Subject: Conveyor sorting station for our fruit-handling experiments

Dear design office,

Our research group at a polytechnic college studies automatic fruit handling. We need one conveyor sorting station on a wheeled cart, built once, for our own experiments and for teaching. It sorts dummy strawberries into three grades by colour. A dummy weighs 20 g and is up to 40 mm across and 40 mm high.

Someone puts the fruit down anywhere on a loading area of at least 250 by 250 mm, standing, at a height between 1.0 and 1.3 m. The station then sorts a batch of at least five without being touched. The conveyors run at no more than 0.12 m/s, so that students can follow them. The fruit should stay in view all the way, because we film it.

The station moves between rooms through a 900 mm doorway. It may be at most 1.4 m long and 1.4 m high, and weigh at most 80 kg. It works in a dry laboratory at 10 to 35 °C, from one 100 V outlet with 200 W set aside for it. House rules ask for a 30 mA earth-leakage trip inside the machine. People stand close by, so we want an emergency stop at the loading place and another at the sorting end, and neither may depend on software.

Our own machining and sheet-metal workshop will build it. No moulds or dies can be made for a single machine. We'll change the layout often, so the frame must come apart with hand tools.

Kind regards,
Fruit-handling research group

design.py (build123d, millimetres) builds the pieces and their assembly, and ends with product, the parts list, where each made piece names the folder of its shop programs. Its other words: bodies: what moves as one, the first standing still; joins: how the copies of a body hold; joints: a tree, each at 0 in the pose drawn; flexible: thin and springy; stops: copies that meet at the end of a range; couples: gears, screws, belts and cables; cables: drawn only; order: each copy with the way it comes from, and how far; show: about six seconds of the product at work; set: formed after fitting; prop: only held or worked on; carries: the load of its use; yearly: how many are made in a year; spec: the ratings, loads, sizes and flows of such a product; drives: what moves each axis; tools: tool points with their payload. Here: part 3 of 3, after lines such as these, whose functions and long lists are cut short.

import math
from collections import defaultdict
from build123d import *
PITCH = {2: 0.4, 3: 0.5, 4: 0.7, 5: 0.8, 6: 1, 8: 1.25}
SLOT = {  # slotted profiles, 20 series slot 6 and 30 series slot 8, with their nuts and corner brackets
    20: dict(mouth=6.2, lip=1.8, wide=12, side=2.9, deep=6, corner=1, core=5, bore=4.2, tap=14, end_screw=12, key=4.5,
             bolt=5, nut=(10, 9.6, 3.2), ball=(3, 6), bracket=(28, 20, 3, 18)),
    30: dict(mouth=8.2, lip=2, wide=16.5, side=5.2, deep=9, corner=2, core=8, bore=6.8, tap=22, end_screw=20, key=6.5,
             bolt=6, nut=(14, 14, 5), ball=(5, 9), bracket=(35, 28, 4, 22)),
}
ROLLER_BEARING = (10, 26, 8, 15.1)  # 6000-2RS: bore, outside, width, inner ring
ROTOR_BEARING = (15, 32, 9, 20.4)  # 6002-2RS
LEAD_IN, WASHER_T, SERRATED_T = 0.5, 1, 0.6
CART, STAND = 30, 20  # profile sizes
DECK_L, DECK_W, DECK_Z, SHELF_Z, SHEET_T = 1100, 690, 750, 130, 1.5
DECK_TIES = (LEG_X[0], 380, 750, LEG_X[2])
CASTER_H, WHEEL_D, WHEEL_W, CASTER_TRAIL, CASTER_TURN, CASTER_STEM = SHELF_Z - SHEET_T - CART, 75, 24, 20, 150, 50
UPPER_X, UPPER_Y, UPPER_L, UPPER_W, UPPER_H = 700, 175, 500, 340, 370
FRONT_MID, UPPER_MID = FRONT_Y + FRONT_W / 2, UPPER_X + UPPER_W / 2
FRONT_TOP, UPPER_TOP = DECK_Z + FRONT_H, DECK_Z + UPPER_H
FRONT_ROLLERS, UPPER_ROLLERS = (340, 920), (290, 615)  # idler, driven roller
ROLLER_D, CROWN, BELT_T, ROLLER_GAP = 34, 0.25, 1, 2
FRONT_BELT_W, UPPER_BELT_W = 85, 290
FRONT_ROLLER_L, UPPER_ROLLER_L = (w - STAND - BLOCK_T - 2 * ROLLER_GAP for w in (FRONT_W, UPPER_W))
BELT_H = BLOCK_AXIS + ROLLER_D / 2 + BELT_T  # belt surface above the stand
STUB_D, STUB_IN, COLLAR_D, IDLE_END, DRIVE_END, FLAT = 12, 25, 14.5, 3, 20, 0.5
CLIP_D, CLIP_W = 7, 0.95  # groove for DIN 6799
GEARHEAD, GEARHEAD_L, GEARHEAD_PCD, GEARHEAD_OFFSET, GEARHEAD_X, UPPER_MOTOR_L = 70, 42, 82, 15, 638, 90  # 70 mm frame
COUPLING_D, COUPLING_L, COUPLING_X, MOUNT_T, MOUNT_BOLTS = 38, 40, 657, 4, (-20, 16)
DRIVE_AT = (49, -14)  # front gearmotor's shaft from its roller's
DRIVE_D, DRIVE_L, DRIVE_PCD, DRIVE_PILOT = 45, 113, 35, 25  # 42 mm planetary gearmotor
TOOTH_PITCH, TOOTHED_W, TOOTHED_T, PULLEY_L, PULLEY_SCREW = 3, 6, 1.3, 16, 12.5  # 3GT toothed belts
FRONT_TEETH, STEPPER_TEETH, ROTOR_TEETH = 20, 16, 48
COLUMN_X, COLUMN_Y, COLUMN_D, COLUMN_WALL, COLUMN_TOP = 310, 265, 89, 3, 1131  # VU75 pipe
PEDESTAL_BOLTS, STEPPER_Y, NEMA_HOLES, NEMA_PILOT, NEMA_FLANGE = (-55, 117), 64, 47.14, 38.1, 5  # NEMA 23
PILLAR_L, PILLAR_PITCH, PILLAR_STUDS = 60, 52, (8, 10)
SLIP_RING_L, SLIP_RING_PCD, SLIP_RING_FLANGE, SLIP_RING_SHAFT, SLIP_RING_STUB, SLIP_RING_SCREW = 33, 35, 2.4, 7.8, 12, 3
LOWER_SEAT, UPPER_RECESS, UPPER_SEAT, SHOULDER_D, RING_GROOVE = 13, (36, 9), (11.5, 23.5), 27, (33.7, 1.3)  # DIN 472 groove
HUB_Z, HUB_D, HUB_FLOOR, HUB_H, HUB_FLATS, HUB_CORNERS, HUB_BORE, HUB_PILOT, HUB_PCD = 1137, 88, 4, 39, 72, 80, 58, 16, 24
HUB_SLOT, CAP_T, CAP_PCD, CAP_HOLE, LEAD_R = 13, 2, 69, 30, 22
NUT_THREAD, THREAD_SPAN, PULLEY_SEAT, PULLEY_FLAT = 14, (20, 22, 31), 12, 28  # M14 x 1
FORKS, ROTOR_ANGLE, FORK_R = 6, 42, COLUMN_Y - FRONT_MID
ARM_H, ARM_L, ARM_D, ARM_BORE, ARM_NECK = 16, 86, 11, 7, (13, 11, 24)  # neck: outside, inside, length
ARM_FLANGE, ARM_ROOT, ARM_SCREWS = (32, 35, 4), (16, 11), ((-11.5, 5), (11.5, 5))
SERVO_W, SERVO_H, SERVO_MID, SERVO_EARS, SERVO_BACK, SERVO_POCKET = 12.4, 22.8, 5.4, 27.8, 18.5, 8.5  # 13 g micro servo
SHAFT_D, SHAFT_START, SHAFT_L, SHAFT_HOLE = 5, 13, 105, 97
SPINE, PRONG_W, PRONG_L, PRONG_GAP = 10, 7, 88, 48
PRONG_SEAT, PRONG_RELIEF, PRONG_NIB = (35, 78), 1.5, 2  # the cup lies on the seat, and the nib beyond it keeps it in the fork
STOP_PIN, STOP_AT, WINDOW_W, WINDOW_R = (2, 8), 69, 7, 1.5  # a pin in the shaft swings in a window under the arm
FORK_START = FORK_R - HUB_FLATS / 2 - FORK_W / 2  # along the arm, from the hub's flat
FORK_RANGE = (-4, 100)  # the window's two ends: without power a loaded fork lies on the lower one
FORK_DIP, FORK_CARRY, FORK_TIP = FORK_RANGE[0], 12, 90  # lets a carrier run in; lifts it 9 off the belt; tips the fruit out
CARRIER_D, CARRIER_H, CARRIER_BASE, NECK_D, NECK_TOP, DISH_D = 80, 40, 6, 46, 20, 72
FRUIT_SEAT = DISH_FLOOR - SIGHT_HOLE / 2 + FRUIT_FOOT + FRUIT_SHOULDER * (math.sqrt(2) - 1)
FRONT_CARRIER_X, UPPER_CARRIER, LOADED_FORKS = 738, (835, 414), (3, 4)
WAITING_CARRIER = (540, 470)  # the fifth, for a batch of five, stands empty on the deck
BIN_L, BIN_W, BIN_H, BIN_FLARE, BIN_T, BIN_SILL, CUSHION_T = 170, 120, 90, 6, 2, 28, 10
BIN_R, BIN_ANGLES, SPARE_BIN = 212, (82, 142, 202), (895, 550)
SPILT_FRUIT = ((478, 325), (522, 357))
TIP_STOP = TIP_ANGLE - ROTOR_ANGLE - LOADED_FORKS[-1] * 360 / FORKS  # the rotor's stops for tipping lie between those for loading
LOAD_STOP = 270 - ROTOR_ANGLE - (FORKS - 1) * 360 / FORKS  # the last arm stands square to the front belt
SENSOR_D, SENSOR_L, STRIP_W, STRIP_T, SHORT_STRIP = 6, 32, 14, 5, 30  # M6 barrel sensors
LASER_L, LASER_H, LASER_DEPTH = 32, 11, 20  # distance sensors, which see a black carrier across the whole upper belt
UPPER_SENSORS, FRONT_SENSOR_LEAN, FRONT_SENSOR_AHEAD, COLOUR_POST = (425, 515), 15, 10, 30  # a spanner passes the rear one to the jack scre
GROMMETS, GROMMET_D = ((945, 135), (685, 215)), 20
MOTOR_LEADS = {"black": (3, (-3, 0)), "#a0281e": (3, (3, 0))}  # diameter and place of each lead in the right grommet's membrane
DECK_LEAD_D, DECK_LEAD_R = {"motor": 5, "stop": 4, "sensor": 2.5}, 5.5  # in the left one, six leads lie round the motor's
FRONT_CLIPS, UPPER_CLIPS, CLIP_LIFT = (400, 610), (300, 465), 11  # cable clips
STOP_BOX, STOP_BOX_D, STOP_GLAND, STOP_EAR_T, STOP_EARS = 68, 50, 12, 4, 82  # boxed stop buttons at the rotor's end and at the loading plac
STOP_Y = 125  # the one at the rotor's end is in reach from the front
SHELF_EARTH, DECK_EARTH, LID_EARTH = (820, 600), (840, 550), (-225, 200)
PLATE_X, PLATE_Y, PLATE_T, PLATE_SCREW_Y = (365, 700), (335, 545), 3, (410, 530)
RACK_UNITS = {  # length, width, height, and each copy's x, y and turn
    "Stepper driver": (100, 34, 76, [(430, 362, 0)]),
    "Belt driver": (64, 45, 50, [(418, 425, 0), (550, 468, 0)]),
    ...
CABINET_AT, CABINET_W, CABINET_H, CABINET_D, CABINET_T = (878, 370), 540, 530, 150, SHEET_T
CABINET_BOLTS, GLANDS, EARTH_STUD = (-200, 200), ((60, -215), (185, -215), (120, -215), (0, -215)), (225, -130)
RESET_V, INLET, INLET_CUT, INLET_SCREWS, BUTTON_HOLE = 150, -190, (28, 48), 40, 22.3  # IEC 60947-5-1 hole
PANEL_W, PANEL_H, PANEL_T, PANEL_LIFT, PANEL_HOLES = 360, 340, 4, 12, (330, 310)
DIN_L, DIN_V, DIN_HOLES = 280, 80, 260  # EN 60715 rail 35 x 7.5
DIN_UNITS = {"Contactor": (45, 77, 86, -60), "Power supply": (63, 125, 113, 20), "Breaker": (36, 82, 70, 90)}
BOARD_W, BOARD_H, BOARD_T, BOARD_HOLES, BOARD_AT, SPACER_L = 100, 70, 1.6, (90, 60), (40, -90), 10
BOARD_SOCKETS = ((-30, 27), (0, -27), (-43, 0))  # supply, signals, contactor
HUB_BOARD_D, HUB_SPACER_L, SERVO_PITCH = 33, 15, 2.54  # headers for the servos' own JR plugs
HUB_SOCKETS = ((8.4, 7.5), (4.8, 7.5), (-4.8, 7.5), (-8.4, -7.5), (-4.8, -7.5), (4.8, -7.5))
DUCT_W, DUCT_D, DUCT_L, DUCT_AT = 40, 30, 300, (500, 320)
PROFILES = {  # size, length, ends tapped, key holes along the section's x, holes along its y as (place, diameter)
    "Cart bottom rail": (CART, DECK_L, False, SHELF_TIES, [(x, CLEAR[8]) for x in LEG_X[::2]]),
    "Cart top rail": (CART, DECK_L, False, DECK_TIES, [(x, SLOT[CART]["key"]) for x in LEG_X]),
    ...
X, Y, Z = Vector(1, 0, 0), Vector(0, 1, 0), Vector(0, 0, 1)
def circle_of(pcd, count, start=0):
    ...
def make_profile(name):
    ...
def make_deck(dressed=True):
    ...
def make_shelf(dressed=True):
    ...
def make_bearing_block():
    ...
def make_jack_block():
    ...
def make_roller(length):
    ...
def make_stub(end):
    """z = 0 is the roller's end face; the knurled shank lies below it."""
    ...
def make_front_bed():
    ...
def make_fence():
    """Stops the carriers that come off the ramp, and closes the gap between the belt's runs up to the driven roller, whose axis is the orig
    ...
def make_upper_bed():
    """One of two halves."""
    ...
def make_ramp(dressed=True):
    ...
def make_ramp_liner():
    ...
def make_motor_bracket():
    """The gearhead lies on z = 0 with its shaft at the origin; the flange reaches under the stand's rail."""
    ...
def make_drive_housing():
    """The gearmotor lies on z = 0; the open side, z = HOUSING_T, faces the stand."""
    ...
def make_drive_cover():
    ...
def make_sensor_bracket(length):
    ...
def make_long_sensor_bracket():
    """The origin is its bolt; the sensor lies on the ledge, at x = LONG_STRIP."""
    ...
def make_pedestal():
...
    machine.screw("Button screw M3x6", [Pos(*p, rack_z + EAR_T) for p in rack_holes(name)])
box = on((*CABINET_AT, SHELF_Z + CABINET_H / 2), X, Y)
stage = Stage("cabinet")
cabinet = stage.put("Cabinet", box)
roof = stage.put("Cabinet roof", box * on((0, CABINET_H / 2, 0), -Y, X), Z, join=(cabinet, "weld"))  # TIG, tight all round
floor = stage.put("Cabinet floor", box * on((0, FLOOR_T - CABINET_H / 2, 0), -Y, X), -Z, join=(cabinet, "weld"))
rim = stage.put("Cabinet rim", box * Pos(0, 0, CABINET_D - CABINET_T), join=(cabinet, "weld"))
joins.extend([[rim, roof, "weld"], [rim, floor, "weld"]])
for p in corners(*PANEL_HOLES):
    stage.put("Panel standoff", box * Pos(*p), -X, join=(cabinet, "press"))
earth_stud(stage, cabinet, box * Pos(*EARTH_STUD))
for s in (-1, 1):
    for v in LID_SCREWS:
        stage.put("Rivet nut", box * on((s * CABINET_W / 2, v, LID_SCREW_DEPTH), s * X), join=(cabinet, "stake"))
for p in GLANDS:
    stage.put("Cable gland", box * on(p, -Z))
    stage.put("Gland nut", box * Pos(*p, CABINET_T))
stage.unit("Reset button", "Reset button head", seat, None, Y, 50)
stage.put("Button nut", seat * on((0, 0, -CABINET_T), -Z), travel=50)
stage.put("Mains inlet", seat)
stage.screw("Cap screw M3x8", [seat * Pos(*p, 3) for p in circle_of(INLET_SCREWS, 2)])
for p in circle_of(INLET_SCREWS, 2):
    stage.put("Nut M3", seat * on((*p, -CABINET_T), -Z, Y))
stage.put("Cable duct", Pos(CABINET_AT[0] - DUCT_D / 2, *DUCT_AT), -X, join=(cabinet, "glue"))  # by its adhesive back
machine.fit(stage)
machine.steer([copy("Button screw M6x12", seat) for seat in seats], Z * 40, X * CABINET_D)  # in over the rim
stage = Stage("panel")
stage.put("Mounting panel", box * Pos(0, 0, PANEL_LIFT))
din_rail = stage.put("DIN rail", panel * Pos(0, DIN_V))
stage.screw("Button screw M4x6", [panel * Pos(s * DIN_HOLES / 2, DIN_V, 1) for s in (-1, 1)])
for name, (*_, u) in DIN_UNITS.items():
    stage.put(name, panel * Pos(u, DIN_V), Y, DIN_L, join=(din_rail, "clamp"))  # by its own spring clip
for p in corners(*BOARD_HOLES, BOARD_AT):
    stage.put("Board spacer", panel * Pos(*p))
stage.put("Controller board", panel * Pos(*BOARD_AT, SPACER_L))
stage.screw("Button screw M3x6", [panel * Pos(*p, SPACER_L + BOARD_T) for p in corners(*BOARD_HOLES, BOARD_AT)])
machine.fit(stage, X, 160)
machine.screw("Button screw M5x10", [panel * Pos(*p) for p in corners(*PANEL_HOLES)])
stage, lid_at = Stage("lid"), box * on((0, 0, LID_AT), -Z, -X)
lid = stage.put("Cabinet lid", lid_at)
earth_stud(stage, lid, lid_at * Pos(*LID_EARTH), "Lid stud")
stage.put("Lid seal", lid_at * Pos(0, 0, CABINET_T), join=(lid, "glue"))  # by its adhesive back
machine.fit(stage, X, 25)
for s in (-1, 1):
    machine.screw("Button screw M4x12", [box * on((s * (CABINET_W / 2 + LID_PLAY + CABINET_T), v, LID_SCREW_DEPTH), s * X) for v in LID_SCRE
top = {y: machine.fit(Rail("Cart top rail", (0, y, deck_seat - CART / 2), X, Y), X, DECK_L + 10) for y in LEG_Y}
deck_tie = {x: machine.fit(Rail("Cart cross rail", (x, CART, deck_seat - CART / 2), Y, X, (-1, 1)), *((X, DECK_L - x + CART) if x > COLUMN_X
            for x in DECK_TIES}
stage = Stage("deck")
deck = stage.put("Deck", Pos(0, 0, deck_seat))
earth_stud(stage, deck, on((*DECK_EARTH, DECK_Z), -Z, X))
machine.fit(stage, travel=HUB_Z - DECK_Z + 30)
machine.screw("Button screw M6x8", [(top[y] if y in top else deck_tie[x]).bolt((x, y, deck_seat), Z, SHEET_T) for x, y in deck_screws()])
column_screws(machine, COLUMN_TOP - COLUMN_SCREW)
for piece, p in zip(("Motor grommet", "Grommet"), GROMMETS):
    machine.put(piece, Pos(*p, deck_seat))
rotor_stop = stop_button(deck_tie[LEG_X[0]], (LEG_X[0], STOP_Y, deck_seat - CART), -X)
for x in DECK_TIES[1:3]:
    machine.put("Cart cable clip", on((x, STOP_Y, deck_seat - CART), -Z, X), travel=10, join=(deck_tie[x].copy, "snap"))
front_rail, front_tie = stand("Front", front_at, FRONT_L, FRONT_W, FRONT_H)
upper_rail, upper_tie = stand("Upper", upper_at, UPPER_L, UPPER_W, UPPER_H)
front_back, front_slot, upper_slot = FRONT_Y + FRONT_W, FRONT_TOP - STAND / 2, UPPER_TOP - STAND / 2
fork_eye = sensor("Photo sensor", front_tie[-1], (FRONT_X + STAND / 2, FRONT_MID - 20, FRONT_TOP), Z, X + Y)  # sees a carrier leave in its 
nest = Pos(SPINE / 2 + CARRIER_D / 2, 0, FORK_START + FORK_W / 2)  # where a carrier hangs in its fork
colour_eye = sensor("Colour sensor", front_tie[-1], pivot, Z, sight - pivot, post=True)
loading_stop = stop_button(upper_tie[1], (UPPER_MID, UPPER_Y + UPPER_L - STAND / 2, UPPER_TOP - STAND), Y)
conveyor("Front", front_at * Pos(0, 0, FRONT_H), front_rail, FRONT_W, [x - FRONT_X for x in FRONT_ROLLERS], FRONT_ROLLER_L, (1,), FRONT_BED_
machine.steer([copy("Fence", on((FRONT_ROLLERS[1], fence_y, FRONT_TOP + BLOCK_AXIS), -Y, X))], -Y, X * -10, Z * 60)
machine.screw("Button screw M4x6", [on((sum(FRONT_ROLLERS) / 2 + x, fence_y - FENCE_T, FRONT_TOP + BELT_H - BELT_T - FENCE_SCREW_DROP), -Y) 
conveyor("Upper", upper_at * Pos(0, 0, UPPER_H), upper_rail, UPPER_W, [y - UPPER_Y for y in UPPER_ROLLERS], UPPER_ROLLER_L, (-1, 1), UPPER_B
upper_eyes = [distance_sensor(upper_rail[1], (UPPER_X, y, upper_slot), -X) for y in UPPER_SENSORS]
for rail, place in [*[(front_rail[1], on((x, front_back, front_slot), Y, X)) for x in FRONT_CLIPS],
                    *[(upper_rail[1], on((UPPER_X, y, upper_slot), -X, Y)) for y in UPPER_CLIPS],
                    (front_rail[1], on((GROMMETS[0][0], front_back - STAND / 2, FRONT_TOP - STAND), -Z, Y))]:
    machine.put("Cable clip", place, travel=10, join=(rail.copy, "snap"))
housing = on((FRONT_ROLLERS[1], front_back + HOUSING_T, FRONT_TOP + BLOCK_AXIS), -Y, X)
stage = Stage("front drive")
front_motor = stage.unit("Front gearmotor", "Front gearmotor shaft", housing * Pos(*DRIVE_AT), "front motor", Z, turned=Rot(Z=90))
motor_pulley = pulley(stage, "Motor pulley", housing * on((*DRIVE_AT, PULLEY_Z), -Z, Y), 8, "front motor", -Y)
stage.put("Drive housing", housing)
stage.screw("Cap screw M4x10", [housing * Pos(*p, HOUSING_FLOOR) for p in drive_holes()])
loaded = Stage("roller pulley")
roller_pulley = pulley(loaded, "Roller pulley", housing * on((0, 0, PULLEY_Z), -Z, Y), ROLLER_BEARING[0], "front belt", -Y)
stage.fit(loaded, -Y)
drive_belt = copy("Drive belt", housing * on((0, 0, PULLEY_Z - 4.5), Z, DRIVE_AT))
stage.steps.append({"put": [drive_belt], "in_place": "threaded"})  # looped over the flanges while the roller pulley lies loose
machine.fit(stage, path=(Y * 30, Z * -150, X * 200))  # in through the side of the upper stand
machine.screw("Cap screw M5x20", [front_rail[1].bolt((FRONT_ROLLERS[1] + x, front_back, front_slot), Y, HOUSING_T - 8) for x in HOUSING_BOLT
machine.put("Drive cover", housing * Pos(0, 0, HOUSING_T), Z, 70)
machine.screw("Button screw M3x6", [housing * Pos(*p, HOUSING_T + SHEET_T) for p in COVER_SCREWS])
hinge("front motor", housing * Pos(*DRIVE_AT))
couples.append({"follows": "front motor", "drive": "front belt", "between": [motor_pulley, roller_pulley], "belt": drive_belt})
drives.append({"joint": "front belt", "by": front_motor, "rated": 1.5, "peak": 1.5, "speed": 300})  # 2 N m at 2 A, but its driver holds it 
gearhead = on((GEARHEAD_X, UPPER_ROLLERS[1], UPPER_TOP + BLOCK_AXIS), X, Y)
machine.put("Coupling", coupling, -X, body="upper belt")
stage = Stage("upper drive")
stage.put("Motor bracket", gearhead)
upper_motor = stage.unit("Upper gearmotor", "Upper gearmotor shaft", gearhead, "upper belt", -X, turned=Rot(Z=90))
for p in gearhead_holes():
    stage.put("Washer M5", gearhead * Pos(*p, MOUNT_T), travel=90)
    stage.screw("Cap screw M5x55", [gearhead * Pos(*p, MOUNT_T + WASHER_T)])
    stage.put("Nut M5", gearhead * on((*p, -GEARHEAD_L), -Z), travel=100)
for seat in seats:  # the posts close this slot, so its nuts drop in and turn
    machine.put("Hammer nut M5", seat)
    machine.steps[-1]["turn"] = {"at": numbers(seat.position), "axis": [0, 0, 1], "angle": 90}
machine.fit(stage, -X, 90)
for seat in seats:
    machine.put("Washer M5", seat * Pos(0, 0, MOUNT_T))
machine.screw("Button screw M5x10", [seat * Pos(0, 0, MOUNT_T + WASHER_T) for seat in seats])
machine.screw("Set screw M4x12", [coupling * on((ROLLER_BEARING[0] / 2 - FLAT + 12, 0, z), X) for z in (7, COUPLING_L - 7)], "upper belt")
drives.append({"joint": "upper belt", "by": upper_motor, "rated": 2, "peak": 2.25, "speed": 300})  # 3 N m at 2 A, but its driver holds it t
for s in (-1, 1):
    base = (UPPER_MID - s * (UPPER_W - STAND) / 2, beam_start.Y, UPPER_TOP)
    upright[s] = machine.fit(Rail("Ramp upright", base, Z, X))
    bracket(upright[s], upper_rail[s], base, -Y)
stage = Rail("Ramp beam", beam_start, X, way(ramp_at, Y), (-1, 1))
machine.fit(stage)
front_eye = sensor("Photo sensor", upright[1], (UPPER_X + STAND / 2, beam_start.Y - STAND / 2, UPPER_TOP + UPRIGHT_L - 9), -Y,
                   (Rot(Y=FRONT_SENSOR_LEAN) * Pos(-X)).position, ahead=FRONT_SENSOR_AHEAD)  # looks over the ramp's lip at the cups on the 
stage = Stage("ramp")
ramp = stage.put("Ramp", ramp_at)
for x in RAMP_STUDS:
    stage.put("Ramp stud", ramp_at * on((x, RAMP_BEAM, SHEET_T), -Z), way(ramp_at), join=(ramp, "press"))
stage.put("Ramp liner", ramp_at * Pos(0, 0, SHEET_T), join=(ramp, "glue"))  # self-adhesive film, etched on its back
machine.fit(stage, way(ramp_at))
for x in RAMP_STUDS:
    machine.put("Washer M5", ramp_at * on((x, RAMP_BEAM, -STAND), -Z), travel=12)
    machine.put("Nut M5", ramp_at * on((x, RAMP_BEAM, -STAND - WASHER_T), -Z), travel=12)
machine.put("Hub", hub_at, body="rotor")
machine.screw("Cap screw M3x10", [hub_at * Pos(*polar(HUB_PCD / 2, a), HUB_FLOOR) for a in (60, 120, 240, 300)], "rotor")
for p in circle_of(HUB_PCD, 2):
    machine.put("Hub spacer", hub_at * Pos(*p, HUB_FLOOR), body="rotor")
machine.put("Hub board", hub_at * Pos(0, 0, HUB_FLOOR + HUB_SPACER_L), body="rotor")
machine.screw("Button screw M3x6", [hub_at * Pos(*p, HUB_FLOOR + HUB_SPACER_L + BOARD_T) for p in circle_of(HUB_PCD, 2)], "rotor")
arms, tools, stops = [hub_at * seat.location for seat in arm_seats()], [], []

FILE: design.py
for k, arm in enumerate(arms, 1):
    body, out = f"fork {k}", way(arm)
    stage = Stage(f"arm {k}")
    servo = stage.unit("Servo", "Servo output", arm, body, out, carrier="rotor", turned=Pos(0, 0, 2))
    stage.put("Servo coupler", arm, body=body, join=(servo[1], "press"))  # pushed onto a spline and shut in by the arm
    shaft = stage.put("Fork shaft", arm * Pos(0, 0, SHAFT_START), body=body)
    stage.screw("Set screw M3x3", [arm * on((SHAFT_D / 2 - FLAT + 3, 0, 17), X)], body)
    sleeve = stage.put("Arm", arm, travel=130, body="rotor")
    stage.screw("Cap screw M2x6", [arm * on((*p, -2.5), -Z) for p in servo_ears()], "rotor")
    stage.put("Arm bush", arm * Pos(0, 0, ARM_L), travel=50, body="rotor", join=(sleeve, "press"))
    pin = stage.put("Stop pin", arm * on((SHAFT_D / 2, 0, STOP_AT), -X), travel=15, body=body, join=(shaft, "press"))
    fork = stage.put("Fork", arm * Pos(0, 0, FORK_START), body=body)
    stage.screw("Cap screw M2x8", [arm * on((-SPINE / 2, 0, SHAFT_START + SHAFT_HOLE), -X)], body)
    machine.fit(stage, out, 30)
    machine.screw("Cap screw M3x10", [arm * Pos(*p, ARM_FLANGE[2]) for p in ARM_SCREWS], "rotor")
    hinge(body, arm * Pos(0, 0, ARM_L), "rotor", range=list(FORK_RANGE))
    stops += [{"joint": body, "at": end, "between": [pin, sleeve]} for end in FORK_RANGE]
    drives.append({"joint": body, "by": servo, "rated": 0.15, "peak": 0.3, "speed": 300})
    tools.append({"on": fork, "at": numbers((arm * nest).position), "payload_kg": 0.15})
machine.put("Hub cap", hub_at * Pos(0, 0, HUB_H), body="rotor")
machine.screw("Button screw M3x6", [hub_at * Pos(*p, HUB_H + CAP_T) for p in circle_of(CAP_PCD, 3, 30)], "rotor")

# ---- bins, carriers and fruit
bins = [axis * Rot(Z=angle) * Pos(BIN_R, 0, DECK_Z) for angle in BIN_ANGLES] + [Pos(*SPARE_BIN, DECK_Z)]
for place in bins:
    tub = machine.put("Bin", place, join=(deck, "rests"))
    machine.put("Bin cushion", place * Pos(0, 0, BIN_T), travel=100, join=(tub, "rests"))
for p in ((-52, 30), (-38, -12)):
    machine.put("Strawberry", bins[2] * Pos(*p, BIN_T + CUSHION_T), travel=100, join=("Bin cushion-3", "rests"))
for p in SPILT_FRUIT:
    machine.put("Strawberry", Pos(*p, DECK_Z), join=(deck, "rests"))


def carrier(place, body, *moves):
    cup = copy("Carrier", place, body)
    machine.steer([cup], *moves)
    machine.put("Strawberry", place * Pos(0, 0, FRUIT_SEAT), body=body, join=(cup, "rests"))
    return cup


for k in LOADED_FORKS:
    cup = carrier(Pos((arms[k] * nest).position - Z * NECK_TOP), f"fork {k + 1}", Z * (PRONG_NIB + 1), way(arms[k], X) * 90)
    joins.append([cup, f"Fork-{k + 1}", "rests"])
front_run = FRONT_CARRIER_X - COLUMN_X - nest.position.X - 1  # to the fork that waits over the belt
upper_run = UPPER_CARRIER[1] - UPPER_ROLLERS[0]  # to the head of the ramp
for body, start, toward, run, first in (
        ("front carrier", (FRONT_CARRIER_X, FRONT_MID, FRONT_TOP + BELT_H), -X, front_run, {"after": {"rotor": LOAD_STOP, "fork 6": FORK_DIP}}),
        ("upper carrier", (*UPPER_CARRIER, UPPER_TOP + BELT_H), -Y, upper_run, {})):
    carrier(Pos(*start), body, Z * 90)
    joints.append({"name": body, "type": "slide", "on": "frame", "moves": body, "at": list(start), "axis": numbers(toward), "range": [0, run],
                   "loose": True, **first})  # it lies on its belt, whose friction moves it, with no guide
machine.put("Carrier", Pos(*WAITING_CARRIER, DECK_Z), join=(deck, "rests"))


cables = []


def lead(d, colour, *points, body="frame"):
    """A cable through points, with its corners bent at 3.5 diameters."""
    points = [Vector(p) for p in points]
    ways = [(b - a).normalized() for a, b in zip(points, points[1:])]
    route = [(points[0], ways[0])]
    for corner, into, out in zip(points[1:], ways, ways[1:]):
        back = 3.5 * d * math.tan(math.radians(into.get_angle(out)) / 2)
        route += [(corner - into * back, into), (corner + out * back, out)] if back > 0.01 else [(corner, out)]
    cables.append({"d": d, "finish": f"{colour} plastic", "through": [[body, numbers(p), numbers(w)] for p, w in [*route, (points[-1], ways[-1])]]})


def within(*points):
    return [spot(box, *p) for p in points]


def terminal(name, k, along, across=0):
    """A point on top of a unit of the drive rack."""
    *_, high, spots = RACK_UNITS[name]
    x, y, turn = spots[k]
    return spot(Pos(x, y, rack_z) * Rot(Z=turn), along, across, high)


def level(point, z):
    return Vector(Vector(point).X, Vector(point).Y, z)


def jumper(d, colour, a, b):
    z = max(a.Z, b.Z) + 4 * d
    lead(d, colour, a, level(a, z), level(b, z), b)


def drop(d, colour, run, grommet, shift, end):
    """From a part on the deck along run, down through a grommet and the duct, to a terminal on the rack."""
    hole, duct = Vector(GROMMETS[grommet]) + shift, Vector(CABINET_AT[0] - DUCT_D / 2, DUCT_AT[0] + (12, -6)[grommet]) + shift
    under, low = DECK_Z - 55 + shift[1], DUCT_AT[1] - 45 - shift[0]
    lead(d, colour, *run, level(hole, Vector(run[-1]).Z), level(hole, under), level(duct, under), level(duct, low), level(end, low), end)


# ---- cabinet: mains, earth, stop circuit and controller
inlet_u, button_u, board_w = CABINET_W / 2 - 26, CABINET_W / 2 - 40, PANEL_LIFT + PANEL_T + SPACER_L + BOARD_T
(relay_in, relay_top), (supply_out, supply_top), (breaker_in, breaker_top) = [(DIN_V - h / 2, DIN_V + h / 2) for _, h, *_ in DIN_UNITS.values()]
stud_u, stud_v = EARTH_STUD
j1, j2, j3 = [(BOARD_AT[0] + u, BOARD_AT[1] + v) for u, v in BOARD_SOCKETS]
for colour, u, v, w in (("brown", 99, 175, 68), ("blue", 81, 182, 80)):
    lead(2.5, colour, *within((inlet_u, -v, w), (u, -v, w), (u, breaker_in, w)))
    lead(2.5, colour, *within((u, breaker_top, w), (u, v, w), (30, v, w), (30, supply_top, w)))
lead(2.5, "green", *within((inlet_u, -200, 75), (stud_u, -200, 75), (stud_u, -200, 3), (stud_u, stud_v - 5, 3)))
lead(2.5, "green", *within((stud_u, stud_v + 5, 3), (stud_u, -20, 3), (stud_u, -20, 120), (10, -20, 120), (10, supply_out, 120)))
lead(2.5, "green", *within((stud_u + 5, stud_v, 3), (250, stud_v, 3), (250, stud_v, 140), (110, stud_v, 140), (110, 160, 140)),  # slack to set the lid aside
     spot(lid_at, LID_EARTH[0], 160, 3), spot(lid_at, LID_EARTH[0], LID_EARTH[1] - 5, 3))
lead(2, "red", *within((-70, relay_top, 80), (-70, RESET_V + 5, 80), (button_u, RESET_V + 5, 80)))
lead(2, "red", *within((button_u, RESET_V - 5, 70), (190, RESET_V - 5, 70), (190, 195, 70), (-50, 195, 70), (-50, relay_top, 70)))
lead(2, "red", *within((-70, relay_top, 50), (-70, relay_top + 15, 50), (-50, relay_top + 15, 50), (-50, relay_top, 50)))  # holds the coil in
lead(2, "black", *within((-42, relay_in, 45), (-42, 0, 45), (30, 0, 45), (30, supply_out, 45)))
lead(6.5, "black", *within((20, supply_out, 90), (20, -15, 90), (-48, -15, 90), (-48, relay_in, 90)))
lead(4, "grey", *within((j1[0], supply_out, 60), (*j1, 60), (*j1, board_w)))
lead(4, "grey", *within((-75, relay_in, 60), (-75, j3[1], 60), (*j3, 60), (*j3, board_w)))
power, signals, stop_loop = terminal("Terminal strip", 0, 32), terminal("Terminal strip", 1, 33, 5), terminal("Terminal strip", 0, 7, -7)
for d, colour, run, gland, end in ((6.5, "black", within((-62, relay_in, 75), (-62, GLANDS[0][1], 75), (*GLANDS[0], 75)), GLANDS[0], power),
                                   (8, "grey", within((*j2, board_w), (*j2, 62), (*GLANDS[1], 62)), GLANDS[1], signals),
                                   (5, "yellow", within((-54, relay_in, 35), (-54, GLANDS[3][1], 35), (*GLANDS[3], 35)), GLANDS[3], stop_loop)):
    outside = spot(box, *gland, -70)
    lead(d, colour, *run, *within((*gland, 8), (*gland, -12)), outside, level(outside, 245), level(end, 245), end)

# ---- drive rack
jumper(5, "black", terminal("Terminal strip", 0, -30, 4), terminal("Stepper driver", 0, 35, 6))
jumper(4, "red", terminal("Terminal strip", 0, -15), terminal("Servo converter", 0, -35, -10))
jumper(2.5, "red", terminal("Servo converter", 0, 38, 30), terminal("Servo fuse", 0, -10))
jumper(2.5, "red", terminal("Servo fuse", 0, 10), terminal("Terminal strip", 1, 28, -5))
jumper(2.5, "black", terminal("Servo converter", 0, 20, 30), terminal("Terminal strip", 1, 20, -5))
jumper(3, "blue", terminal("Terminal strip", 1, -35, -5), terminal("Stepper driver", 0, 0, 6))
jumper(5, "grey", terminal("Terminal strip", 1, -20, -5), terminal("Colour amplifier", 0, 28, 4))
for k in (0, 1):
    jumper(4, "red", terminal("Terminal strip", 0, 15 * k), terminal("Belt driver", k, 20, -8))
    jumper(3, "blue", terminal("Terminal strip", 1, 10 * k - 35, 6), terminal("Belt driver", k, -22, 10))

# ---- pedestal and rotor
rear, entry = PLATE_Y[1] + 15, terminal("Terminal strip", 1, 0, 13) - Z * 12
driver_end = terminal("Stepper driver", 0, -RACK_UNITS["Stepper driver"][0] / 2) - Z * 20
stepper_end = spot(stepper_at, 28.2, 0, -44)
lead(5, "#7a2420", stepper_end, stepper_end + X * 20, driver_end - X * 20, driver_end)
for d, run, x in ((5, [spot(slip_ring_at, 0, 0, -SLIP_RING_L), spot(table, 0, 0, -60), spot(table, 46, 0, -60)], -25),
                  (2.5, [spot(lower_at, 42, 0, -7), spot(lower_at, 52, 0, -7), spot(table, 52, 0, -56)], -15)):
    lead(d, "black", *run, (run[-1].X, rear, run[-1].Z), (entry.X + x, rear, entry.Z), entry + X * x)
lead(5, "grey", spot(slip_ring_at, 0, 0, SLIP_RING_STUB), spot(hub_at, 0, 0, HUB_FLOOR + HUB_SPACER_L), body="rotor")
for (x, y), socket in zip(circle_of(2 * LEAD_R, FORKS), HUB_SOCKETS):
    heights = (ARM_H + SERVO_MID + SERVO_H / 2, HUB_H + 9, HUB_H + 9, HUB_FLOOR + HUB_SPACER_L + BOARD_T)
    for s, colour in enumerate(("brown", "red", "orange"), -1):
        root, pin = (x - s * y * 1.2 / LEAD_R, y + s * x * 1.2 / LEAD_R), (socket[0], socket[1] + s * math.copysign(SERVO_PITCH, socket[1]))
        lead(1.1, colour, *[spot(hub_at, *p, z) for p, z in zip((root, root, pin, pin), heights)], body="rotor")

# ---- deck: gearmotors, sensors and stop buttons, through the clips on the rails
for s, (colour, (d, shift)) in zip((-1, 1), MOTOR_LEADS.items()):
    tail, x = spot(housing, DRIVE_AT[0] + 8 * s, DRIVE_AT[1], -DRIVE_L), GROMMETS[0][0] + shift[0]
    run = [tail, tail + Y * 14, (x, tail.Y + 14, FRONT_TOP), (x, front_back + 50, FRONT_TOP), (x, front_back + 30, FRONT_TOP - STAND - CLIP_LIFT)]
    drop(d, colour, run, 0, shift, terminal("Belt driver", 0, 4 * s, 10))
tail, line, last = spot(gearhead, 0, 0.5 - GEARHEAD_OFFSET - GEARHEAD / 2, -GEARHEAD_L - 15), UPPER_X - CLIP_LIFT, UPPER_CLIPS[0] - 20

runs = [[tail, tail - Z * 22, (line, tail.Y, tail.Z - 22), (line, tail.Y - 45, tail.Z - 22), (line, tail.Y - 95, upper_slot - 2.4), (line, last, upper_slot - 2.4)]]
turn = spot(front_eye, 0, 0, -12) - X * 25
runs.append([front_eye.position, spot(front_eye, 0, 0, -12), turn, level(turn, front_eye.position.Z - 60)])
for eye, x in zip(upper_eyes, (line + 3.4, line - 3.4)):
    back = spot(eye, 0, 0, -12)
    runs.append([eye.position, back, level(back, upper_slot + 15), (x, back.Y - 35, upper_slot + 1), (x, last, upper_slot + 1)])
for eye, z in ((fork_eye, front_slot - 1.5), (colour_eye, front_slot + 1.5)):
    low, y = spot(eye, 0, 0, -15), front_back + CLIP_LIFT
    runs.append([eye.position, low, (low.X, y, low.Z), (FRONT_CLIPS[0] - 30, y, z), (FRONT_CLIPS[1] + 20, y, z)])
tail = spot(loading_stop, 0, 0, -STOP_BOX_D - STOP_GLAND)
turn = Vector(line - 14, tail.Y - 20, tail.Z)
runs.append([tail, tail - Y * 20, turn, (turn.X, turn.Y - 55, upper_slot + 2.8), (line, turn.Y - 90, upper_slot + 2.8), (line, last, upper_slot + 2.8)])
ends = [("black", terminal("Belt driver", 1, 0, 10)), *[("light grey", terminal("Terminal strip", 1, 7 * k - 16, 6)) for k in range(4)],
        ("light grey", terminal("Colour amplifier", 0, -28, 4)), ("yellow", terminal("Terminal strip", 0, -7, -7))]
for run, (d, shift), (colour, end) in zip(runs, deck_leads(), ends):
    drop(d, colour, run, 1, shift, end)
tail, high, end = spot(rotor_stop, 0, 0, -STOP_BOX_D - STOP_GLAND), deck_seat - CART - CLIP_LIFT, terminal("Terminal strip", 0, -22, -7)
duct = Vector(CABINET_AT[0] - DUCT_D + 6, DUCT_AT[0] + 10)
lead(DECK_LEAD_D["stop"], "yellow", tail, tail + X * 30, level(tail + X * 130, high), (DECK_TIES[2] + 40, STOP_Y, high), level(duct, high),
     level(duct, DUCT_AT[1] - 30), level(end, DUCT_AT[1] - 30), end)

lug, outside = Vector(*SHELF_EARTH, SHELF_Z + 3), spot(box, *GLANDS[2], SHELF_EARTH[0] - CABINET_AT[0])
lead(4.5, "green", *within((stud_u - 4, stud_v - 4, 9), (GLANDS[2][0] + 85, -160, 9), (GLANDS[2][0] + 85, -160, 100), (*GLANDS[2], 100)),
     outside, level(outside, lug.Z), lug - Y * 4.6)
up, riser = Vector(*DECK_EARTH, deck_seat - 3), Vector(CABINET_AT[0] - 6, DUCT_AT[0] + 4)
lead(3, "green", up - Y * 4.6, level(riser, up.Z), level(riser, DUCT_AT[1] - 20), (riser.X, lug.Y, DUCT_AT[1] - 20), (riser.X, lug.Y, lug.Z), lug + X * 4.6)


def copies(piece, shape):
    return [place * shape for place in places[piece]]


if __name__ == "__main__":
    assembly = Compound(children=[
        *copies("Cart bottom rail", make_profile("Cart bottom rail")),  # Cart bottom rail
        *copies("Cart cross rail", make_profile("Cart cross rail")),  # Cart cross rail
        *copies("Button screw M8x20", make_button_screw(8, 20)),  # Button screw M8x20
        *copies("Cart leg", make_profile("Cart leg")),  # Cart leg
        *copies("Caster", make_caster()),  # Caster
        *copies("Caster wheel", make_caster_wheel()),  # Caster wheel
        *copies("Shelf", make_shelf()),  # Shelf
        *copies("Earth stud", make_ring(0, 5, 12)),  # Earth stud
        *copies("Serrated washer", make_ring(5.3, 10, SERRATED_T)),  # Serrated washer
        *copies("Washer M5", make_ring(5.3, 10, WASHER_T)),  # Washer M5
        *copies("Nut M5", make_nut(5, 8, 4.7)),  # Nut M5
        *copies("Corner bracket 30", make_corner_bracket(CART)),  # Corner bracket 30
        *copies("Slot nut M6", make_slot_nut(CART)),  # Slot nut M6
        *copies("Cap screw M6x12", make_cap_screw(6, 12)),  # Cap screw M6x12
        *copies("Pedestal", make_pedestal()),  # Pedestal
        *copies("Stepper", make_stepper()),  # Stepper
        *copies("Stepper shaft", make_motor_shaft(6.35, 21, 15)),  # Stepper shaft
        *copies("Button screw M4x12", make_button_screw(4, 12)),  # Button screw M4x12
        *copies("Nut M4", make_nut(4, 7, 3.2)),  # Nut M4
        *copies("Stepper pulley", make_pulley(STEPPER_TEETH, 6.35)),  # Stepper pulley
        *copies("Set screw M4x5", make_set_screw(4, 5)),  # Set screw M4x5
        *copies("Slip ring", make_slip_ring()),  # Slip ring
        *copies("Slip ring rotor", make_ring(0, SLIP_RING_SHAFT, 10 + SLIP_RING_STUB)),  # Slip ring rotor
        *copies("Shoulder screw", make_shoulder_screw()),  # Shoulder screw
        *copies("Button screw M3x6", make_button_screw(3, 6)),  # Button screw M3x6
        *copies("Rotor belt", make_belt(pulley_d(ROTOR_TEETH), pulley_d(STEPPER_TEETH), STEPPER_Y, TOOTHED_W, TOOTHED_T)),  # Rotor belt
        *copies("Button screw M6x12", make_button_screw(6, 12)),  # Button screw M6x12
        *copies("Rack rail", make_profile("Rack rail")),  # Rack rail
        *copies("Slot nut M5", make_slot_nut(STAND)),  # Slot nut M5
        *copies("Button screw M5x8", make_button_screw(5, 8)),  # Button screw M5x8
        *copies("Rack plate", make_rack_plate()),  # Rack plate
        *copies("Stepper driver", make_rack_unit("Stepper driver")),  # Stepper driver
        *copies("Belt driver", make_rack_unit("Belt driver")),  # Belt driver
        *copies("Servo converter", make_rack_unit("Servo converter")),  # Servo converter
        *copies("Servo fuse", make_rack_unit("Servo fuse")),  # Servo fuse
        *copies("Colour amplifier", make_rack_unit("Colour amplifier")),  # Colour amplifier
        *copies("Terminal strip", make_rack_unit("Terminal strip")),  # Terminal strip
        *copies("Cabinet", make_cabinet()),  # Cabinet
        *copies("Cabinet roof", make_cabinet_roof()),  # Cabinet roof
        *copies("Cabinet floor", make_cabinet_floor()),  # Cabinet floor
        *copies("Cabinet rim", make_cabinet_rim()),  # Cabinet rim
        *copies("Panel standoff", make_ring(5, 7.1, PANEL_LIFT)),  # Panel standoff
        *copies("Rivet nut", make_rivet_nut()),  # Rivet nut
        *copies("Cable gland", make_gland()),  # Cable gland
        *copies("Gland nut", make_nut(16, 22, 5)),  # Gland nut
        *copies("Stop button", make_stop_box()),  # Stop button
        *copies("Stop button head", make_button_head(40, 26)),  # Stop button head
        *copies("Button nut", make_nut(22, 27, 4)),  # Button nut
        *copies("Reset button", make_button_body()),  # Reset button
        *copies("Reset button head", make_button_head(16, 11)),  # Reset button head
        *copies("Mains inlet", make_mains_inlet()),  # Mains inlet
        *copies("Cap screw M3x8", make_cap_screw(3, 8)),  # Cap screw M3x8
        *copies("Nut M3", make_nut(3, 5.5, 2.4)),  # Nut M3
        *copies("Cable duct", make_duct()),  # Cable duct
        *copies("Button screw M6x10", make_button_screw(6, 10)),  # Button screw M6x10
        *copies("Mounting panel", make_mounting_panel()),  # Mounting panel
        *copies("DIN rail", make_din_rail()),  # DIN rail
        *copies("Button screw M4x6", make_button_screw(4, 6)),  # Button screw M4x6
        *copies("Contactor", make_din_unit("Contactor")),  # Contactor
        *copies("Power supply", make_din_unit("Power supply")),  # Power supply
        *copies("Breaker", make_din_unit("Breaker")),  # Breaker
        *copies("Board spacer", make_spacer(3, 5.5, SPACER_L, 8)),  # Board spacer
        *copies("Controller board", make_controller_board()),  # Controller board
        *copies("Button screw M5x10", make_button_screw(5, 10)),  # Button screw M5x10
        *copies("Cabinet lid", make_cabinet_lid()),  # Cabinet lid
        *copies("Lid stud", make_ring(0, 5, 12)),  # Lid stud
        *copies("Lid seal", make_lid_seal()),  # Lid seal
        *copies("Cart top rail", make_profile("Cart top rail")),  # Cart top rail
        *copies("Deck", make_deck()),  # Deck
        *copies("Button screw M6x8", make_button_screw(6, 8)),  # Button screw M6x8
        *copies("Grommet", make_grommet(deck_leads())),  # Grommet
        *copies("Motor grommet", make_grommet(MOTOR_LEADS.values())),  # Motor grommet
        *copies("Lower journal", make_lower_journal()),  # Lower journal
        *copies("Shaft tube", make_shaft_tube()),  # Shaft tube
        *copies("Upper housing", make_upper_housing()),  # Upper housing
        *copies("Rotor bearing", make_ring(ROTOR_BEARING[3] + 0.2, *ROTOR_BEARING[1:3])),  # Rotor bearing
        *copies("Rotor bearing inner ring", make_ring(ROTOR_BEARING[0], ROTOR_BEARING[3], ROTOR_BEARING[2])),  # Rotor bearing inner ring
        *copies("Bore circlip", make_clip(28, RING_GROOVE[0], 1.2, 6)),  # Bore circlip
        *copies("Upper journal", make_upper_journal()),  # Upper journal
        *copies("Column", make_column()),  # Column
        *copies("Button screw M4x10", make_button_screw(4, 10)),  # Button screw M4x10
        *copies("Lower housing", make_lower_housing()),  # Lower housing
        *copies("Home disc", make_home_disc()),  # Home disc
        *copies("Lock nut M14", make_nut(NUT_THREAD, 21, 7)),  # Lock nut M14
        *copies("Home sensor", make_home_sensor()),  # Home sensor
        *copies("Rotor pulley", make_pulley(ROTOR_TEETH, PULLEY_SEAT, -1.2)),  # Rotor pulley
        *copies("Pillar", make_pillar()),  # Pillar
        *copies("Set screw M3x3", make_set_screw(3, 3)),  # Set screw M3x3
        *copies("Front bottom rail", make_profile("Front bottom rail")),  # Front bottom rail
        *copies("Front cross rail", make_profile("Front cross rail")),  # Front cross rail
        *copies("Front post", make_profile("Front post")),  # Front post
        *copies("Button screw M5x12", make_button_screw(5, 12)),  # Button screw M5x12
        *copies("Corner bracket 20", make_corner_bracket(STAND)),  # Corner bracket 20
        *copies("Front top rail", make_profile("Front top rail")),  # Front top rail
        *copies("Upper bottom rail", make_profile("Upper bottom rail")),  # Upper bottom rail
        *copies("Upper cross rail", make_profile("Upper cross rail")),  # Upper cross rail
        *copies("Upper post", make_profile("Upper post")),  # Upper post
        *copies("Upper top rail", make_profile("Upper top rail")),  # Upper top rail
        *copies("Short sensor bracket", make_sensor_bracket(SHORT_STRIP)),  # Short sensor bracket
        *copies("Photo sensor", make_ring(0, SENSOR_D, SENSOR_L)),  # Photo sensor
        *copies("Sensor nut", make_nut(SENSOR_D, 10, 3)),  # Sensor nut
        *copies("Long sensor bracket", make_long_sensor_bracket()),  # Long sensor bracket
        *copies("Distance sensor", make_distance_sensor()),  # Distance sensor
        *copies("Front belt", make_belt(ROLLER_D, ROLLER_D, FRONT_ROLLERS[1] - FRONT_ROLLERS[0], FRONT_BELT_W, BELT_T)),  # Front belt
        *copies("Front bed", make_front_bed()),  # Front bed
        *copies("Fence", make_fence()),  # Fence
        *copies("Front roller", make_roller(FRONT_ROLLER_L)),  # Front roller
        *copies("Idle stub", make_stub(IDLE_END)),  # Idle stub
        *copies("Bearing block", make_bearing_block()),  # Bearing block
        *copies("Roller bearing", make_ring(ROLLER_BEARING[3] + 0.2, *ROLLER_BEARING[1:3])),  # Roller bearing
        *copies("Roller bearing inner ring", make_ring(ROLLER_BEARING[0], ROLLER_BEARING[3], ROLLER_BEARING[2])),  # Roller bearing inner ring
        *copies("E-clip", make_clip(CLIP_D, 14, 0.9, 5.8)),  # E-clip
        *copies("Drive stub", make_stub(DRIVE_END)),  # Drive stub
        *copies("Cap screw M5x20", make_cap_screw(5, 20)),  # Cap screw M5x20
        *copies("Jack block", make_jack_block()),  # Jack block
        *copies("Hex screw M4x40", make_hex_screw(4, 40, 7, 2.8)),  # Hex screw M4x40
        *copies("Upper belt", make_belt(ROLLER_D, ROLLER_D, UPPER_ROLLERS[1] - UPPER_ROLLERS[0], UPPER_BELT_W, BELT_T)),  # Upper belt
        *copies("Upper bed", make_upper_bed()),  # Upper bed
        *copies("Upper roller", make_roller(UPPER_ROLLER_L)),  # Upper roller
        *copies("Cable clip", make_cable_clip(STAND)),  # Cable clip
        *copies("Cart cable clip", make_cable_clip(CART)),  # Cart cable clip
        *copies("Front gearmotor", make_front_gearmotor()),  # Front gearmotor
        *copies("Front gearmotor shaft", make_motor_shaft(8, 20, 16)),  # Front gearmotor shaft
        *copies("Motor pulley", make_pulley(FRONT_TEETH, 8)),  # Motor pulley
        *copies("Drive housing", make_drive_housing()),  # Drive housing
        *copies("Cap screw M4x10", make_cap_screw(4, 10)),  # Cap screw M4x10
        *copies("Roller pulley", make_pulley(FRONT_TEETH, 10)),  # Roller pulley
        *copies("Drive belt", make_belt(pulley_d(FRONT_TEETH), pulley_d(FRONT_TEETH), math.hypot(*DRIVE_AT), TOOTHED_W, TOOTHED_T)),  # Drive belt
        *copies("Drive cover", make_drive_cover()),  # Drive cover
        *copies("Coupling", make_coupling()),  # Coupling
        *copies("Motor bracket", make_motor_bracket()),  # Motor bracket
        *copies("Upper gearmotor", make_upper_gearmotor()),  # Upper gearmotor
        *copies("Upper gearmotor shaft", make_motor_shaft(10, 32, 25)),  # Upper gearmotor shaft
        *copies("Cap screw M5x55", make_cap_screw(5, 55)),  # Cap screw M5x55
        *copies("Hammer nut M5", make_hammer_nut()),  # Hammer nut M5
        *copies("Set screw M4x12", make_set_screw(4, 12)),  # Set screw M4x12
        *copies("Ramp upright", make_profile("Ramp upright")),  # Ramp upright
        *copies("Ramp beam", make_profile("Ramp beam")),  # Ramp beam
        *copies("Ramp", make_ramp()),  # Ramp
        *copies("Ramp stud", make_ring(0, 5, 30)),  # Ramp stud
        *copies("Ramp liner", make_ramp_liner()),  # Ramp liner
        *copies("Sensor post", make_ring(5.3, 10, COLOUR_POST)),  # Sensor post
        *copies("Cap screw M5x40", make_cap_screw(5, 40)),  # Cap screw M5x40
        *copies("Colour sensor", make_ring(0, SENSOR_D, SENSOR_L)),  # Colour sensor
        *copies("Hub", make_hub()),  # Hub
        *copies("Cap screw M3x10", make_cap_screw(3, 10)),  # Cap screw M3x10
        *copies("Hub spacer", make_spacer(3, 5.5, HUB_SPACER_L, 8)),  # Hub spacer
        *copies("Hub board", make_hub_board()),  # Hub board
        *copies("Servo", make_servo()),  # Servo
        *copies("Servo output", make_ring(0, 4.8, 10)),  # Servo output
        *copies("Servo coupler", make_servo_coupler()),  # Servo coupler
        *copies("Fork shaft", make_fork_shaft()),  # Fork shaft
        *copies("Arm", make_arm()),  # Arm
        *copies("Cap screw M2x6", make_cap_screw(2, 6)),  # Cap screw M2x6
        *copies("Arm bush", make_arm_bush()),  # Arm bush
        *copies("Stop pin", make_ring(0, *STOP_PIN)),  # Stop pin
        *copies("Fork", make_fork()),  # Fork
        *copies("Cap screw M2x8", make_cap_screw(2, 8)),  # Cap screw M2x8
        *copies("Hub cap", make_hub_cap()),  # Hub cap
        *copies("Bin", make_bin()),  # Bin
        *copies("Bin cushion", make_bin_cushion()),  # Bin cushion
        *copies("Strawberry", make_strawberry()),  # Strawberry
        *copies("Carrier", make_carrier()),  # Carrier
    ])


# ================================================================ product
ALU, SHEET_ALU, STEEL, INOX, BAR, POM = "aluminium 6061-T6", "aluminium 5052-H32", "steel DC01", "stainless steel 304", "stainless steel 303", "acetal (POM)"
BRIGHT, BLACK_ALU, BLACK, BEIGE = "aluminium", "#1c1c1e anodised", "black plastic", "#d6d0c4 paint"
MADE = {
    **{name: ("aluminium 6063-T6", BRIGHT) for name in PROFILES},
    "Deck": (INOX, "stainless steel"), "Shelf": (INOX, "stainless steel"), "Ramp": (INOX, "stainless steel"),
    "Bearing block": (ALU, BRIGHT), "Jack block": (ALU, BRIGHT), "Front roller": (ALU, BRIGHT), "Upper roller": (ALU, BRIGHT),
    "Idle stub": (BAR, "stainless steel"), "Drive stub": (BAR, "stainless steel"), "Front bed": (SHEET_ALU, BRIGHT), "Upper bed": (SHEET_ALU, BRIGHT),
    "Motor bracket": ("mild steel S235", "black paint"), "Drive housing": (ALU, BLACK_ALU), "Drive cover": (SHEET_ALU, BLACK_ALU),
    "Long sensor bracket": (SHEET_ALU, BRIGHT), "Short sensor bracket": (ALU, BRIGHT),
    "Pedestal": (STEEL, "black paint"), "Column": ("PVC", "#666c7c plastic"), "Lower housing": (ALU, BLACK_ALU), "Upper housing": (ALU, BLACK_ALU),
    "Shaft tube": (INOX, "stainless steel"), "Lower journal": (BAR, "stainless steel"), "Upper journal": (BAR, "stainless steel"), "Home disc": (ALU, BRIGHT),
    "Hub": (ALU, BLACK_ALU), "Hub cap": (POM, BLACK), "Arm": (ALU, BLACK_ALU), "Arm bush": (POM, "white plastic"),
    "Fork shaft": ("stainless steel 420", "stainless steel"),  # bar as supplied, hardened and tempered to QT800
    "Fork": (POM, BLACK), "Carrier": (POM, BLACK), "Bin cushion": ("foam", "#5c6626 foam"),
    "Rack plate": (SHEET_ALU, BLACK_ALU), "Cabinet": (STEEL, BEIGE), "Cabinet lid": (STEEL, BEIGE), "Mounting panel": (SHEET_ALU, BRIGHT),
    "Controller board": ("FR4", "green"), "Hub board": ("FR4", "green"),
    "Cabinet roof": (STEEL, BEIGE), "Cabinet floor": (STEEL, BEIGE), "Cabinet rim": (STEEL, BEIGE),
    "Fence": ("acrylic", "clear"), "Ramp liner": ("PTFE", "#dcd8cc plastic"),
}
SCREW_STANDARD = {"Cap screw": "ISO4762", "Button screw": "ISO7380", "Hex screw": "ISO4017", "Set screw": "ISO4026"}
BLACK_SCREWS = ("M2x6", "M2x8", "M3x3", "M3x6", "M3x10", "M4x5")


def thread(d, start, end, male=False, pitch=None):
    return {"male": male, "d": d, "pitch": pitch or PITCH[d], "from": numbers(start), "to": numbers(end)}


def bought(what, finish, material, grams, *threads):
    return {"bought": what, "finish": finish, "material": material, "grams": grams, **({"threads": list(threads)} if threads else {})}


def bought_belt(wide, rollers, grams):
    length = 2 * (rollers[1] - rollers[0]) + math.pi * ROLLER_D
    return {**bought(f"endless flat conveyor belt {wide} x {length:.0f}, polyurethane on white fabric", "#24544a plastic", "TPU", grams), "inside": "#d4d9dc plastic"}


def bought_pulley(teeth, shaft, grams):
    return bought(f"3GT timing pulley {teeth} teeth, bore {shaft}", BRIGHT, "aluminium", grams, thread(4, (shaft / 2 + 4.5, 0, PULLEY_SCREW), (shaft / 2, 0, PULLEY_SCREW)))


def bought_slot_nut(size, grams):
    s = SLOT[size]
    return bought(f"T-slot nut M{s['bolt']} with spring ball, {size} series", "zinc steel", "steel", grams, thread(s["bolt"], (0, 0, -0.5), (0, 0, -s["lip"] - s["nut"][2])))


def bought_spacer(length, grams):
    return bought(f"hexagon spacer M3 x {length}, male and female", "brass", "brass", grams,
                  thread(3, (0, 0, 0), (0, 0, -8), True), thread(3, (0, 0, length), (0, 0, length - 6)))


def feed(share):
    """Both belts, and the carriers on them, after a share of their run."""
    turn = math.degrees(share / (ROLLER_D / 2 + BELT_T / 2))
    return {"front carrier": share * front_run, "front belt": turn * front_run, "upper carrier": share * upper_run, "upper belt": turn * upper_run}


def tip(angle, *forks):
    return {f"fork {k}": angle for k in forks}


UPPER_MOTOR = "geared DC motor 24 V 15 W, 70 mm frame, spur gearhead 36:1, 50 rpm"
FRONT_MOTOR = "geared DC motor 24 V 15 W, 42 mm planetary gearhead 104:1, 50 rpm"
STEPPER = "stepper motor NEMA 23, 1 N m, 2 A, 24 V 20 W"
SERVO = "micro servo MG92B 5 V 2 W, 1 A at stall, metal gears, 0.3 N m"
SLIP_RING = "capsule slip ring 22 mm with flange, 18 ways of 2 A"
CASTER = "swivel castor 75 mm with brake, nylon wheel, stem M8 x 50"
STOP = "emergency stop switch 22 mm in a box 68 x 68 x 50 with gland, latching, 2 NC, 24 V 5 A"
RESET = "push button switch 22 mm, 1 NO, 24 V 5 A"
BARREL = thread(SENSOR_D, (0, 0, 0), (0, 0, SENSOR_L), True, 0.75)
FINE_THREADS = {"Short sensor bracket": {"threads": [thread(SENSOR_D, (SHORT_STRIP, 0, STRIP_T), (SHORT_STRIP, 0, 0), pitch=0.75)]}}
BUTTON_THREAD = thread(22, (0, 0, 0), (0, 0, -40), True, 1)

product = {
    "name": "Strawberry sorting station with two belts and a six-fork rotor",
    "yearly": 1,  # a college's one-off
    "pieces": {
        **{name: {"folder": name.lower().replace(" ", "_"), "material": material, "finish": finish, **FINE_THREADS.get(name, {})}
           for name, (material, finish) in MADE.items()},
        **{name: {"bought": f"{SCREW_STANDARD[kind]} {size}", "finish": "blackened steel" if size in BLACK_SCREWS else "zinc steel"}
           for name in places for kind, _, size in [name.rpartition(" ")] if kind in SCREW_STANDARD},
        "Nut M3": {"bought": "ISO4032 M3"},
        "Nut M4": {"bought": "ISO4032 M4"},
        "Nut M5": {"bought": "ISO4032 M5"},
        "Washer M5": {"bought": "ISO7089 M5"},
        "Serrated washer": bought("serrated lock washer DIN 6798 A M5", "zinc steel", "spring steel", 0.3),
        "Sensor nut": {"bought": "ISO4035 M6x0.75"},
        "Lock nut M14": {"bought": "ISO4035 M14x1"},
        "Rivet nut": {**bought("blind rivet nut M4, flat head", "zinc steel", "steel", 1, thread(4, (0, 0, -3), (0, 0, -8.5))), "set": True},
        "Ramp stud": {"bought": "STUD M5x30", "finish": "stainless steel"},  # studs in stainless sheet are of the hardened grade
        "Earth stud": {"bought": "STUD M5x12", "finish": "stainless steel"},
        "Lid stud": {"bought": "STUD M5x12", "finish": BEIGE},
        "Panel standoff": {"bought": "STANDOFF M5x12"},
        "Cable gland": {"bought": "GLAND M16"},
        "E-clip": {"bought": "DIN6799 7", "finish": "zinc steel"},
        "Roller bearing": {"bought": "BEARING 6000", "finish": "#8c3c32 plastic"},
        "Roller bearing inner ring": {"bought": "BEARING 6000"},
        "Rotor bearing": {"bought": "BEARING 6002"},
        "Rotor bearing inner ring": {"bought": "BEARING 6002"},
        "Bore circlip": {**bought("circlip DIN 472 32 x 1.2", "blackened steel", "spring steel", 2), "flexible": True},
        "Hammer nut M5": {**bought_slot_nut(STAND, 1), "bought": "hammer-head T-slot nut M5, 20 series"},
        "Slot nut M5": bought_slot_nut(STAND, 2.5),
        "Slot nut M6": bought_slot_nut(CART, 9),
        "Corner bracket 20": bought("die-cast corner bracket 28 x 28, 20 series", BRIGHT, "aluminium", 12),
        "Corner bracket 30": bought("die-cast corner bracket 35 x 35, 30 series", BRIGHT, "aluminium", 26),
        "Pillar": bought("hexagon spacer M5 x 60, male at both ends", "blackened steel", "steel", 28,
                         thread(5, (0, 0, 0), (0, 0, -PILLAR_STUDS[0]), True), thread(5, (0, 0, PILLAR_L), (0, 0, PILLAR_L + PILLAR_STUDS[1]), True)),
        "Board spacer": bought_spacer(SPACER_L, 2),
        "Hub spacer": bought_spacer(HUB_SPACER_L, 3),
        "Sensor post": bought("round spacer 5.3 x 10 x 30", BRIGHT, "aluminium", 4.5),
        "Shoulder screw": bought("shoulder screw M3, shoulder 4 x 3", "stainless steel", "stainless steel", 1.3, thread(3, (0, 0, 0), (0, 0, -4), True)),
        "Stop pin": bought("spring pin ISO 8752 2 x 8", "stainless steel", "stainless steel", 0.1),
        "Caster": bought(CASTER, "zinc steel", "steel", 190, thread(8, (0, 0, 0), (0, 0, CASTER_STEM), True)),
        "Caster wheel": bought(CASTER, "white plastic", "PA6", 80),
        "Front belt": bought_belt(FRONT_BELT_W, FRONT_ROLLERS, 125),
        "Upper belt": bought_belt(UPPER_BELT_W, UPPER_ROLLERS, 250),
        "Drive belt": bought("3GT timing belt 162 x 6", "black rubber", "rubber", 2),
        "Rotor belt": bought("3GT timing belt 228 x 6", "black rubber", "rubber", 3),
        "Roller pulley": bought_pulley(FRONT_TEETH, 10, 9),
        "Motor pulley": bought_pulley(FRONT_TEETH, 8, 9),
        "Stepper pulley": bought_pulley(STEPPER_TEETH, 6.35, 5),
        "Rotor pulley": bought_pulley(ROTOR_TEETH, PULLEY_SEAT, 39),
        "Coupling": bought("flexible jaw coupling 38 x 40, bores 10", BRIGHT, "aluminium", 95, *[thread(4, (COUPLING_D / 2, 0, z), (5, 0, z)) for z in (7, COUPLING_L - 7)]),
        "Upper gearmotor": bought(UPPER_MOTOR, "#20232e paint", "steel", 1500),
        "Upper gearmotor shaft": bought(UPPER_MOTOR, "steel", "steel", 25),
        "Front gearmotor": bought(FRONT_MOTOR, "black paint", "steel", 620, *[thread(4, (*p, 0), (*p, -8)) for p in circle_of(DRIVE_PCD, 4, 45)]),
        "Front gearmotor shaft": bought(FRONT_MOTOR, "steel", "steel", 12),
        "Stepper": bought(STEPPER, "black paint", "steel", 690),
        "Stepper shaft": bought(STEPPER, "steel", "steel", 9),
        "Servo": bought(SERVO, BLACK, "ABS", 12),
        "Servo output": bought(SERVO, "brass", "brass", 1.4),
        "Servo coupler": bought("servo shaft coupler, 20-tooth spline to 5 mm", BRIGHT, "aluminium", 2, thread(3, (5, 0, 17), (SHAFT_D / 2, 0, 17))),
        "Slip ring": bought(SLIP_RING, BLACK, "ABS", 32),
        "Slip ring rotor": bought(SLIP_RING, BLACK, "ABS", 3),
        "Photo sensor": bought("diffuse laser sensor M6, range 300, NPN, 24 V 0.4 W", "stainless steel", "stainless steel", 5, BARREL),
        "Distance sensor": bought("laser distance sensor with background suppression, range 35 to 350 on black, NPN, 24 V 0.5 W", "stainless steel", "stainless steel", 25,
                                  *[thread(3, hole, hole + Y * LASER_H) for hole in laser_holes()]),
        "Colour sensor": bought("colour sensor head M6, range 5 to 30, with a lead to its amplifier", "stainless steel", "stainless steel", 5, BARREL),
        "Colour amplifier": bought("colour sensor amplifier with teach-in, two NPN outputs, 24 V 1.5 W", BLACK, "PC", 40),
        "Home sensor": bought("slotted optical sensor, 5 mm gap, NPN, 24 V 0.4 W", BLACK, "PBT", 3),
        "Stepper driver": bought("stepper driver module 24 V 4.2 A, step and direction", "black paint", "aluminium", 280),
        "Belt driver": bought("DC motor driver module 24 V 5 A, PWM and direction inputs, adjustable current limit", "black paint", "aluminium", 110),
        "Servo converter": bought("DC-DC converter 24 V to 5 V 50 W", BRIGHT, "aluminium", 340),
        "Servo fuse": bought("chassis fuse holder with 5 x 20 fuse, 8 A", BLACK, "PA6", 8),
        "Cable clip": bought("snap-in cable clip for slot 6", "white plastic", "PA6", 1),
        "Cart cable clip": bought("snap-in cable clip for slot 8", "white plastic", "PA6", 1),
        "Terminal strip": bought("terminal block, 26 ways on two decks, 10 A", "#2c3c78 plastic", "PA6", 70),
        "DIN rail": bought("DIN rail 35 x 7.5 x 280", "zinc steel", "steel", 100),
        "Power supply": bought("power supply 100 V to 24 V 240 W, with DIN rail clip", BRIGHT, "aluminium", 1000),
        "Breaker": bought("circuit breaker 2-pole 6 A with 30 mA earth leakage trip, with DIN rail clip", "white plastic", "PA6", 220),
        "Contactor": bought("contactor 9 A, coil 24 V 3 W with suppressor, 2 auxiliary contacts, with DIN rail clip", "dark grey plastic", "PA6", 480),
        "Stop button": bought(STOP, "yellow plastic", "PC", 150),
        "Stop button head": bought(STOP, "red plastic", "PA6", 10),
        "Reset button": bought(RESET, BLACK, "PA6", 30, BUTTON_THREAD),
        "Reset button head": bought(RESET, "blue plastic", "PA6", 2),
        "Button nut": bought("panel nut M22 x 1", BLACK, "PA6", 2, thread(22, (0, 0, 0), (0, 0, 4), pitch=1)),
        "Gland nut": bought("gland lock nut M16 x 1.5", "grey plastic", "PA6", 2, thread(16, (0, 0, 0), (0, 0, 5), pitch=1.5)),
        "Mains inlet": bought("IEC C14 mains inlet with rocker switch and 4 A slow fuse, 250 V", BLACK, "PA6", 35),
        "Grommet": bought("membrane grommet for a 20 mm hole, seven leads", "black rubber", "rubber", 2),
        "Motor grommet": bought("membrane grommet for a 20 mm hole, two leads", "black rubber", "rubber", 2),
        "Lid seal": bought("self-adhesive EPDM foam seal strip 6 x 3", "black foam", "foam", 6),
        "Cable duct": bought("self-adhesive cable duct 40 x 30 x 300", "grey plastic", "PVC", 85),
        "Bin": bought("open-fronted parts bin 180 x 130 x 90", "translucent white plastic", "PP", 100),
        "Strawberry": {**bought("dummy strawberry", "#d8452c plastic", "PVC", 20), "prop": True},
    },
    "bodies": bodies,
    "joins": joins,
    "joints": joints,
    "stops": stops,
    "couples": couples,
    "drives": drives,
    "tools": tools,
    # 100 V AC, 3 A: inlet with switch and fuse, breaker with earth leakage trip, power supply. Earth: inlet, cabinet's stud, then supply, lid, shelf and deck.
    # 24 V, 10 A, from the supply: controller board and sensors (0.3 A, fused on the board); contactor coil, by the yellow 2 x 1 mm2 cables
    # through both stop buttons in series, then the reset button or the holding contact.
    # 24 V switched, 6.5 A at peak: contactor, 2 x 1.5 mm2 cable, blue terminal strip, three drivers and the converter. Either stop button drops it.
    # 5 V, 10 A, fused at 8 A: servo converter, fuse, signal strip, slip ring (six ways of 2 A for each pole), 18 cores up the shaft,
    # hub board; 6 A with all six servos stalled.
    # Stepper (2 A): stepper driver, 4-core cable. Front gearmotor (limited to 1.5 A): belt driver 1, red and black leads, right grommet.
    # Upper gearmotor (limited to 1.5 A): belt driver 2, 2-core cable, left grommet. Six servos: ground, 5 V and signal leads to the hub board's headers.
    # Four laser sensors, home sensor and the colour head's amplifier: 3- and 4-core leads to the signal strip, and by the 22-core cable to the
    # controller, which sends step, direction, two PWM, the front belt's direction and six servo signals back through it. There are no brakes, encoders or fans.
    "cables": cables,
    "order": machine.steps,
    # A batch is one carrier to a fork at most. A dipped fork takes its carrier and rolls up to carry it; it levels over the colour head, tips before
    # its bin and stays upright with the empty carrier. After the batch each fork sets its carrier down on the front belt, which runs back to the operator.
    "show": [
        {"move": {**tip(FORK_CARRY, *range(1, FORKS + 1)), **feed(0.07)}, "seconds": 0.3, "steady": True},
        {"move": {"rotor": TIP_STOP, **feed(0.26)}, "seconds": 1.1, "steady": True},
        {"move": {**tip(0, 5), **feed(0.32)}, "seconds": 0.3, "steady": True},
        {"move": {**tip(FORK_TIP, 3, 4, 5), **feed(0.48)}, "seconds": 0.9, "steady": True},
        {"move": {"rotor": LOAD_STOP, **tip(FORK_DIP, 1, 2, 6), **feed(0.6)}, "seconds": 0.8, "steady": True},
        {"move": feed(1), "seconds": 2.2, "steady": True},
        {"move": tip(0, 6), "seconds": 0.3},
    ],
    "carries": [{"on": ["Front bed-1"], "newtons": 20}, {"on": ["Upper bed-1", "Upper bed-2"], "newtons": 20}],
    "spec": {"grams": 72000,
             "volts": 100, "watts": 200},
}
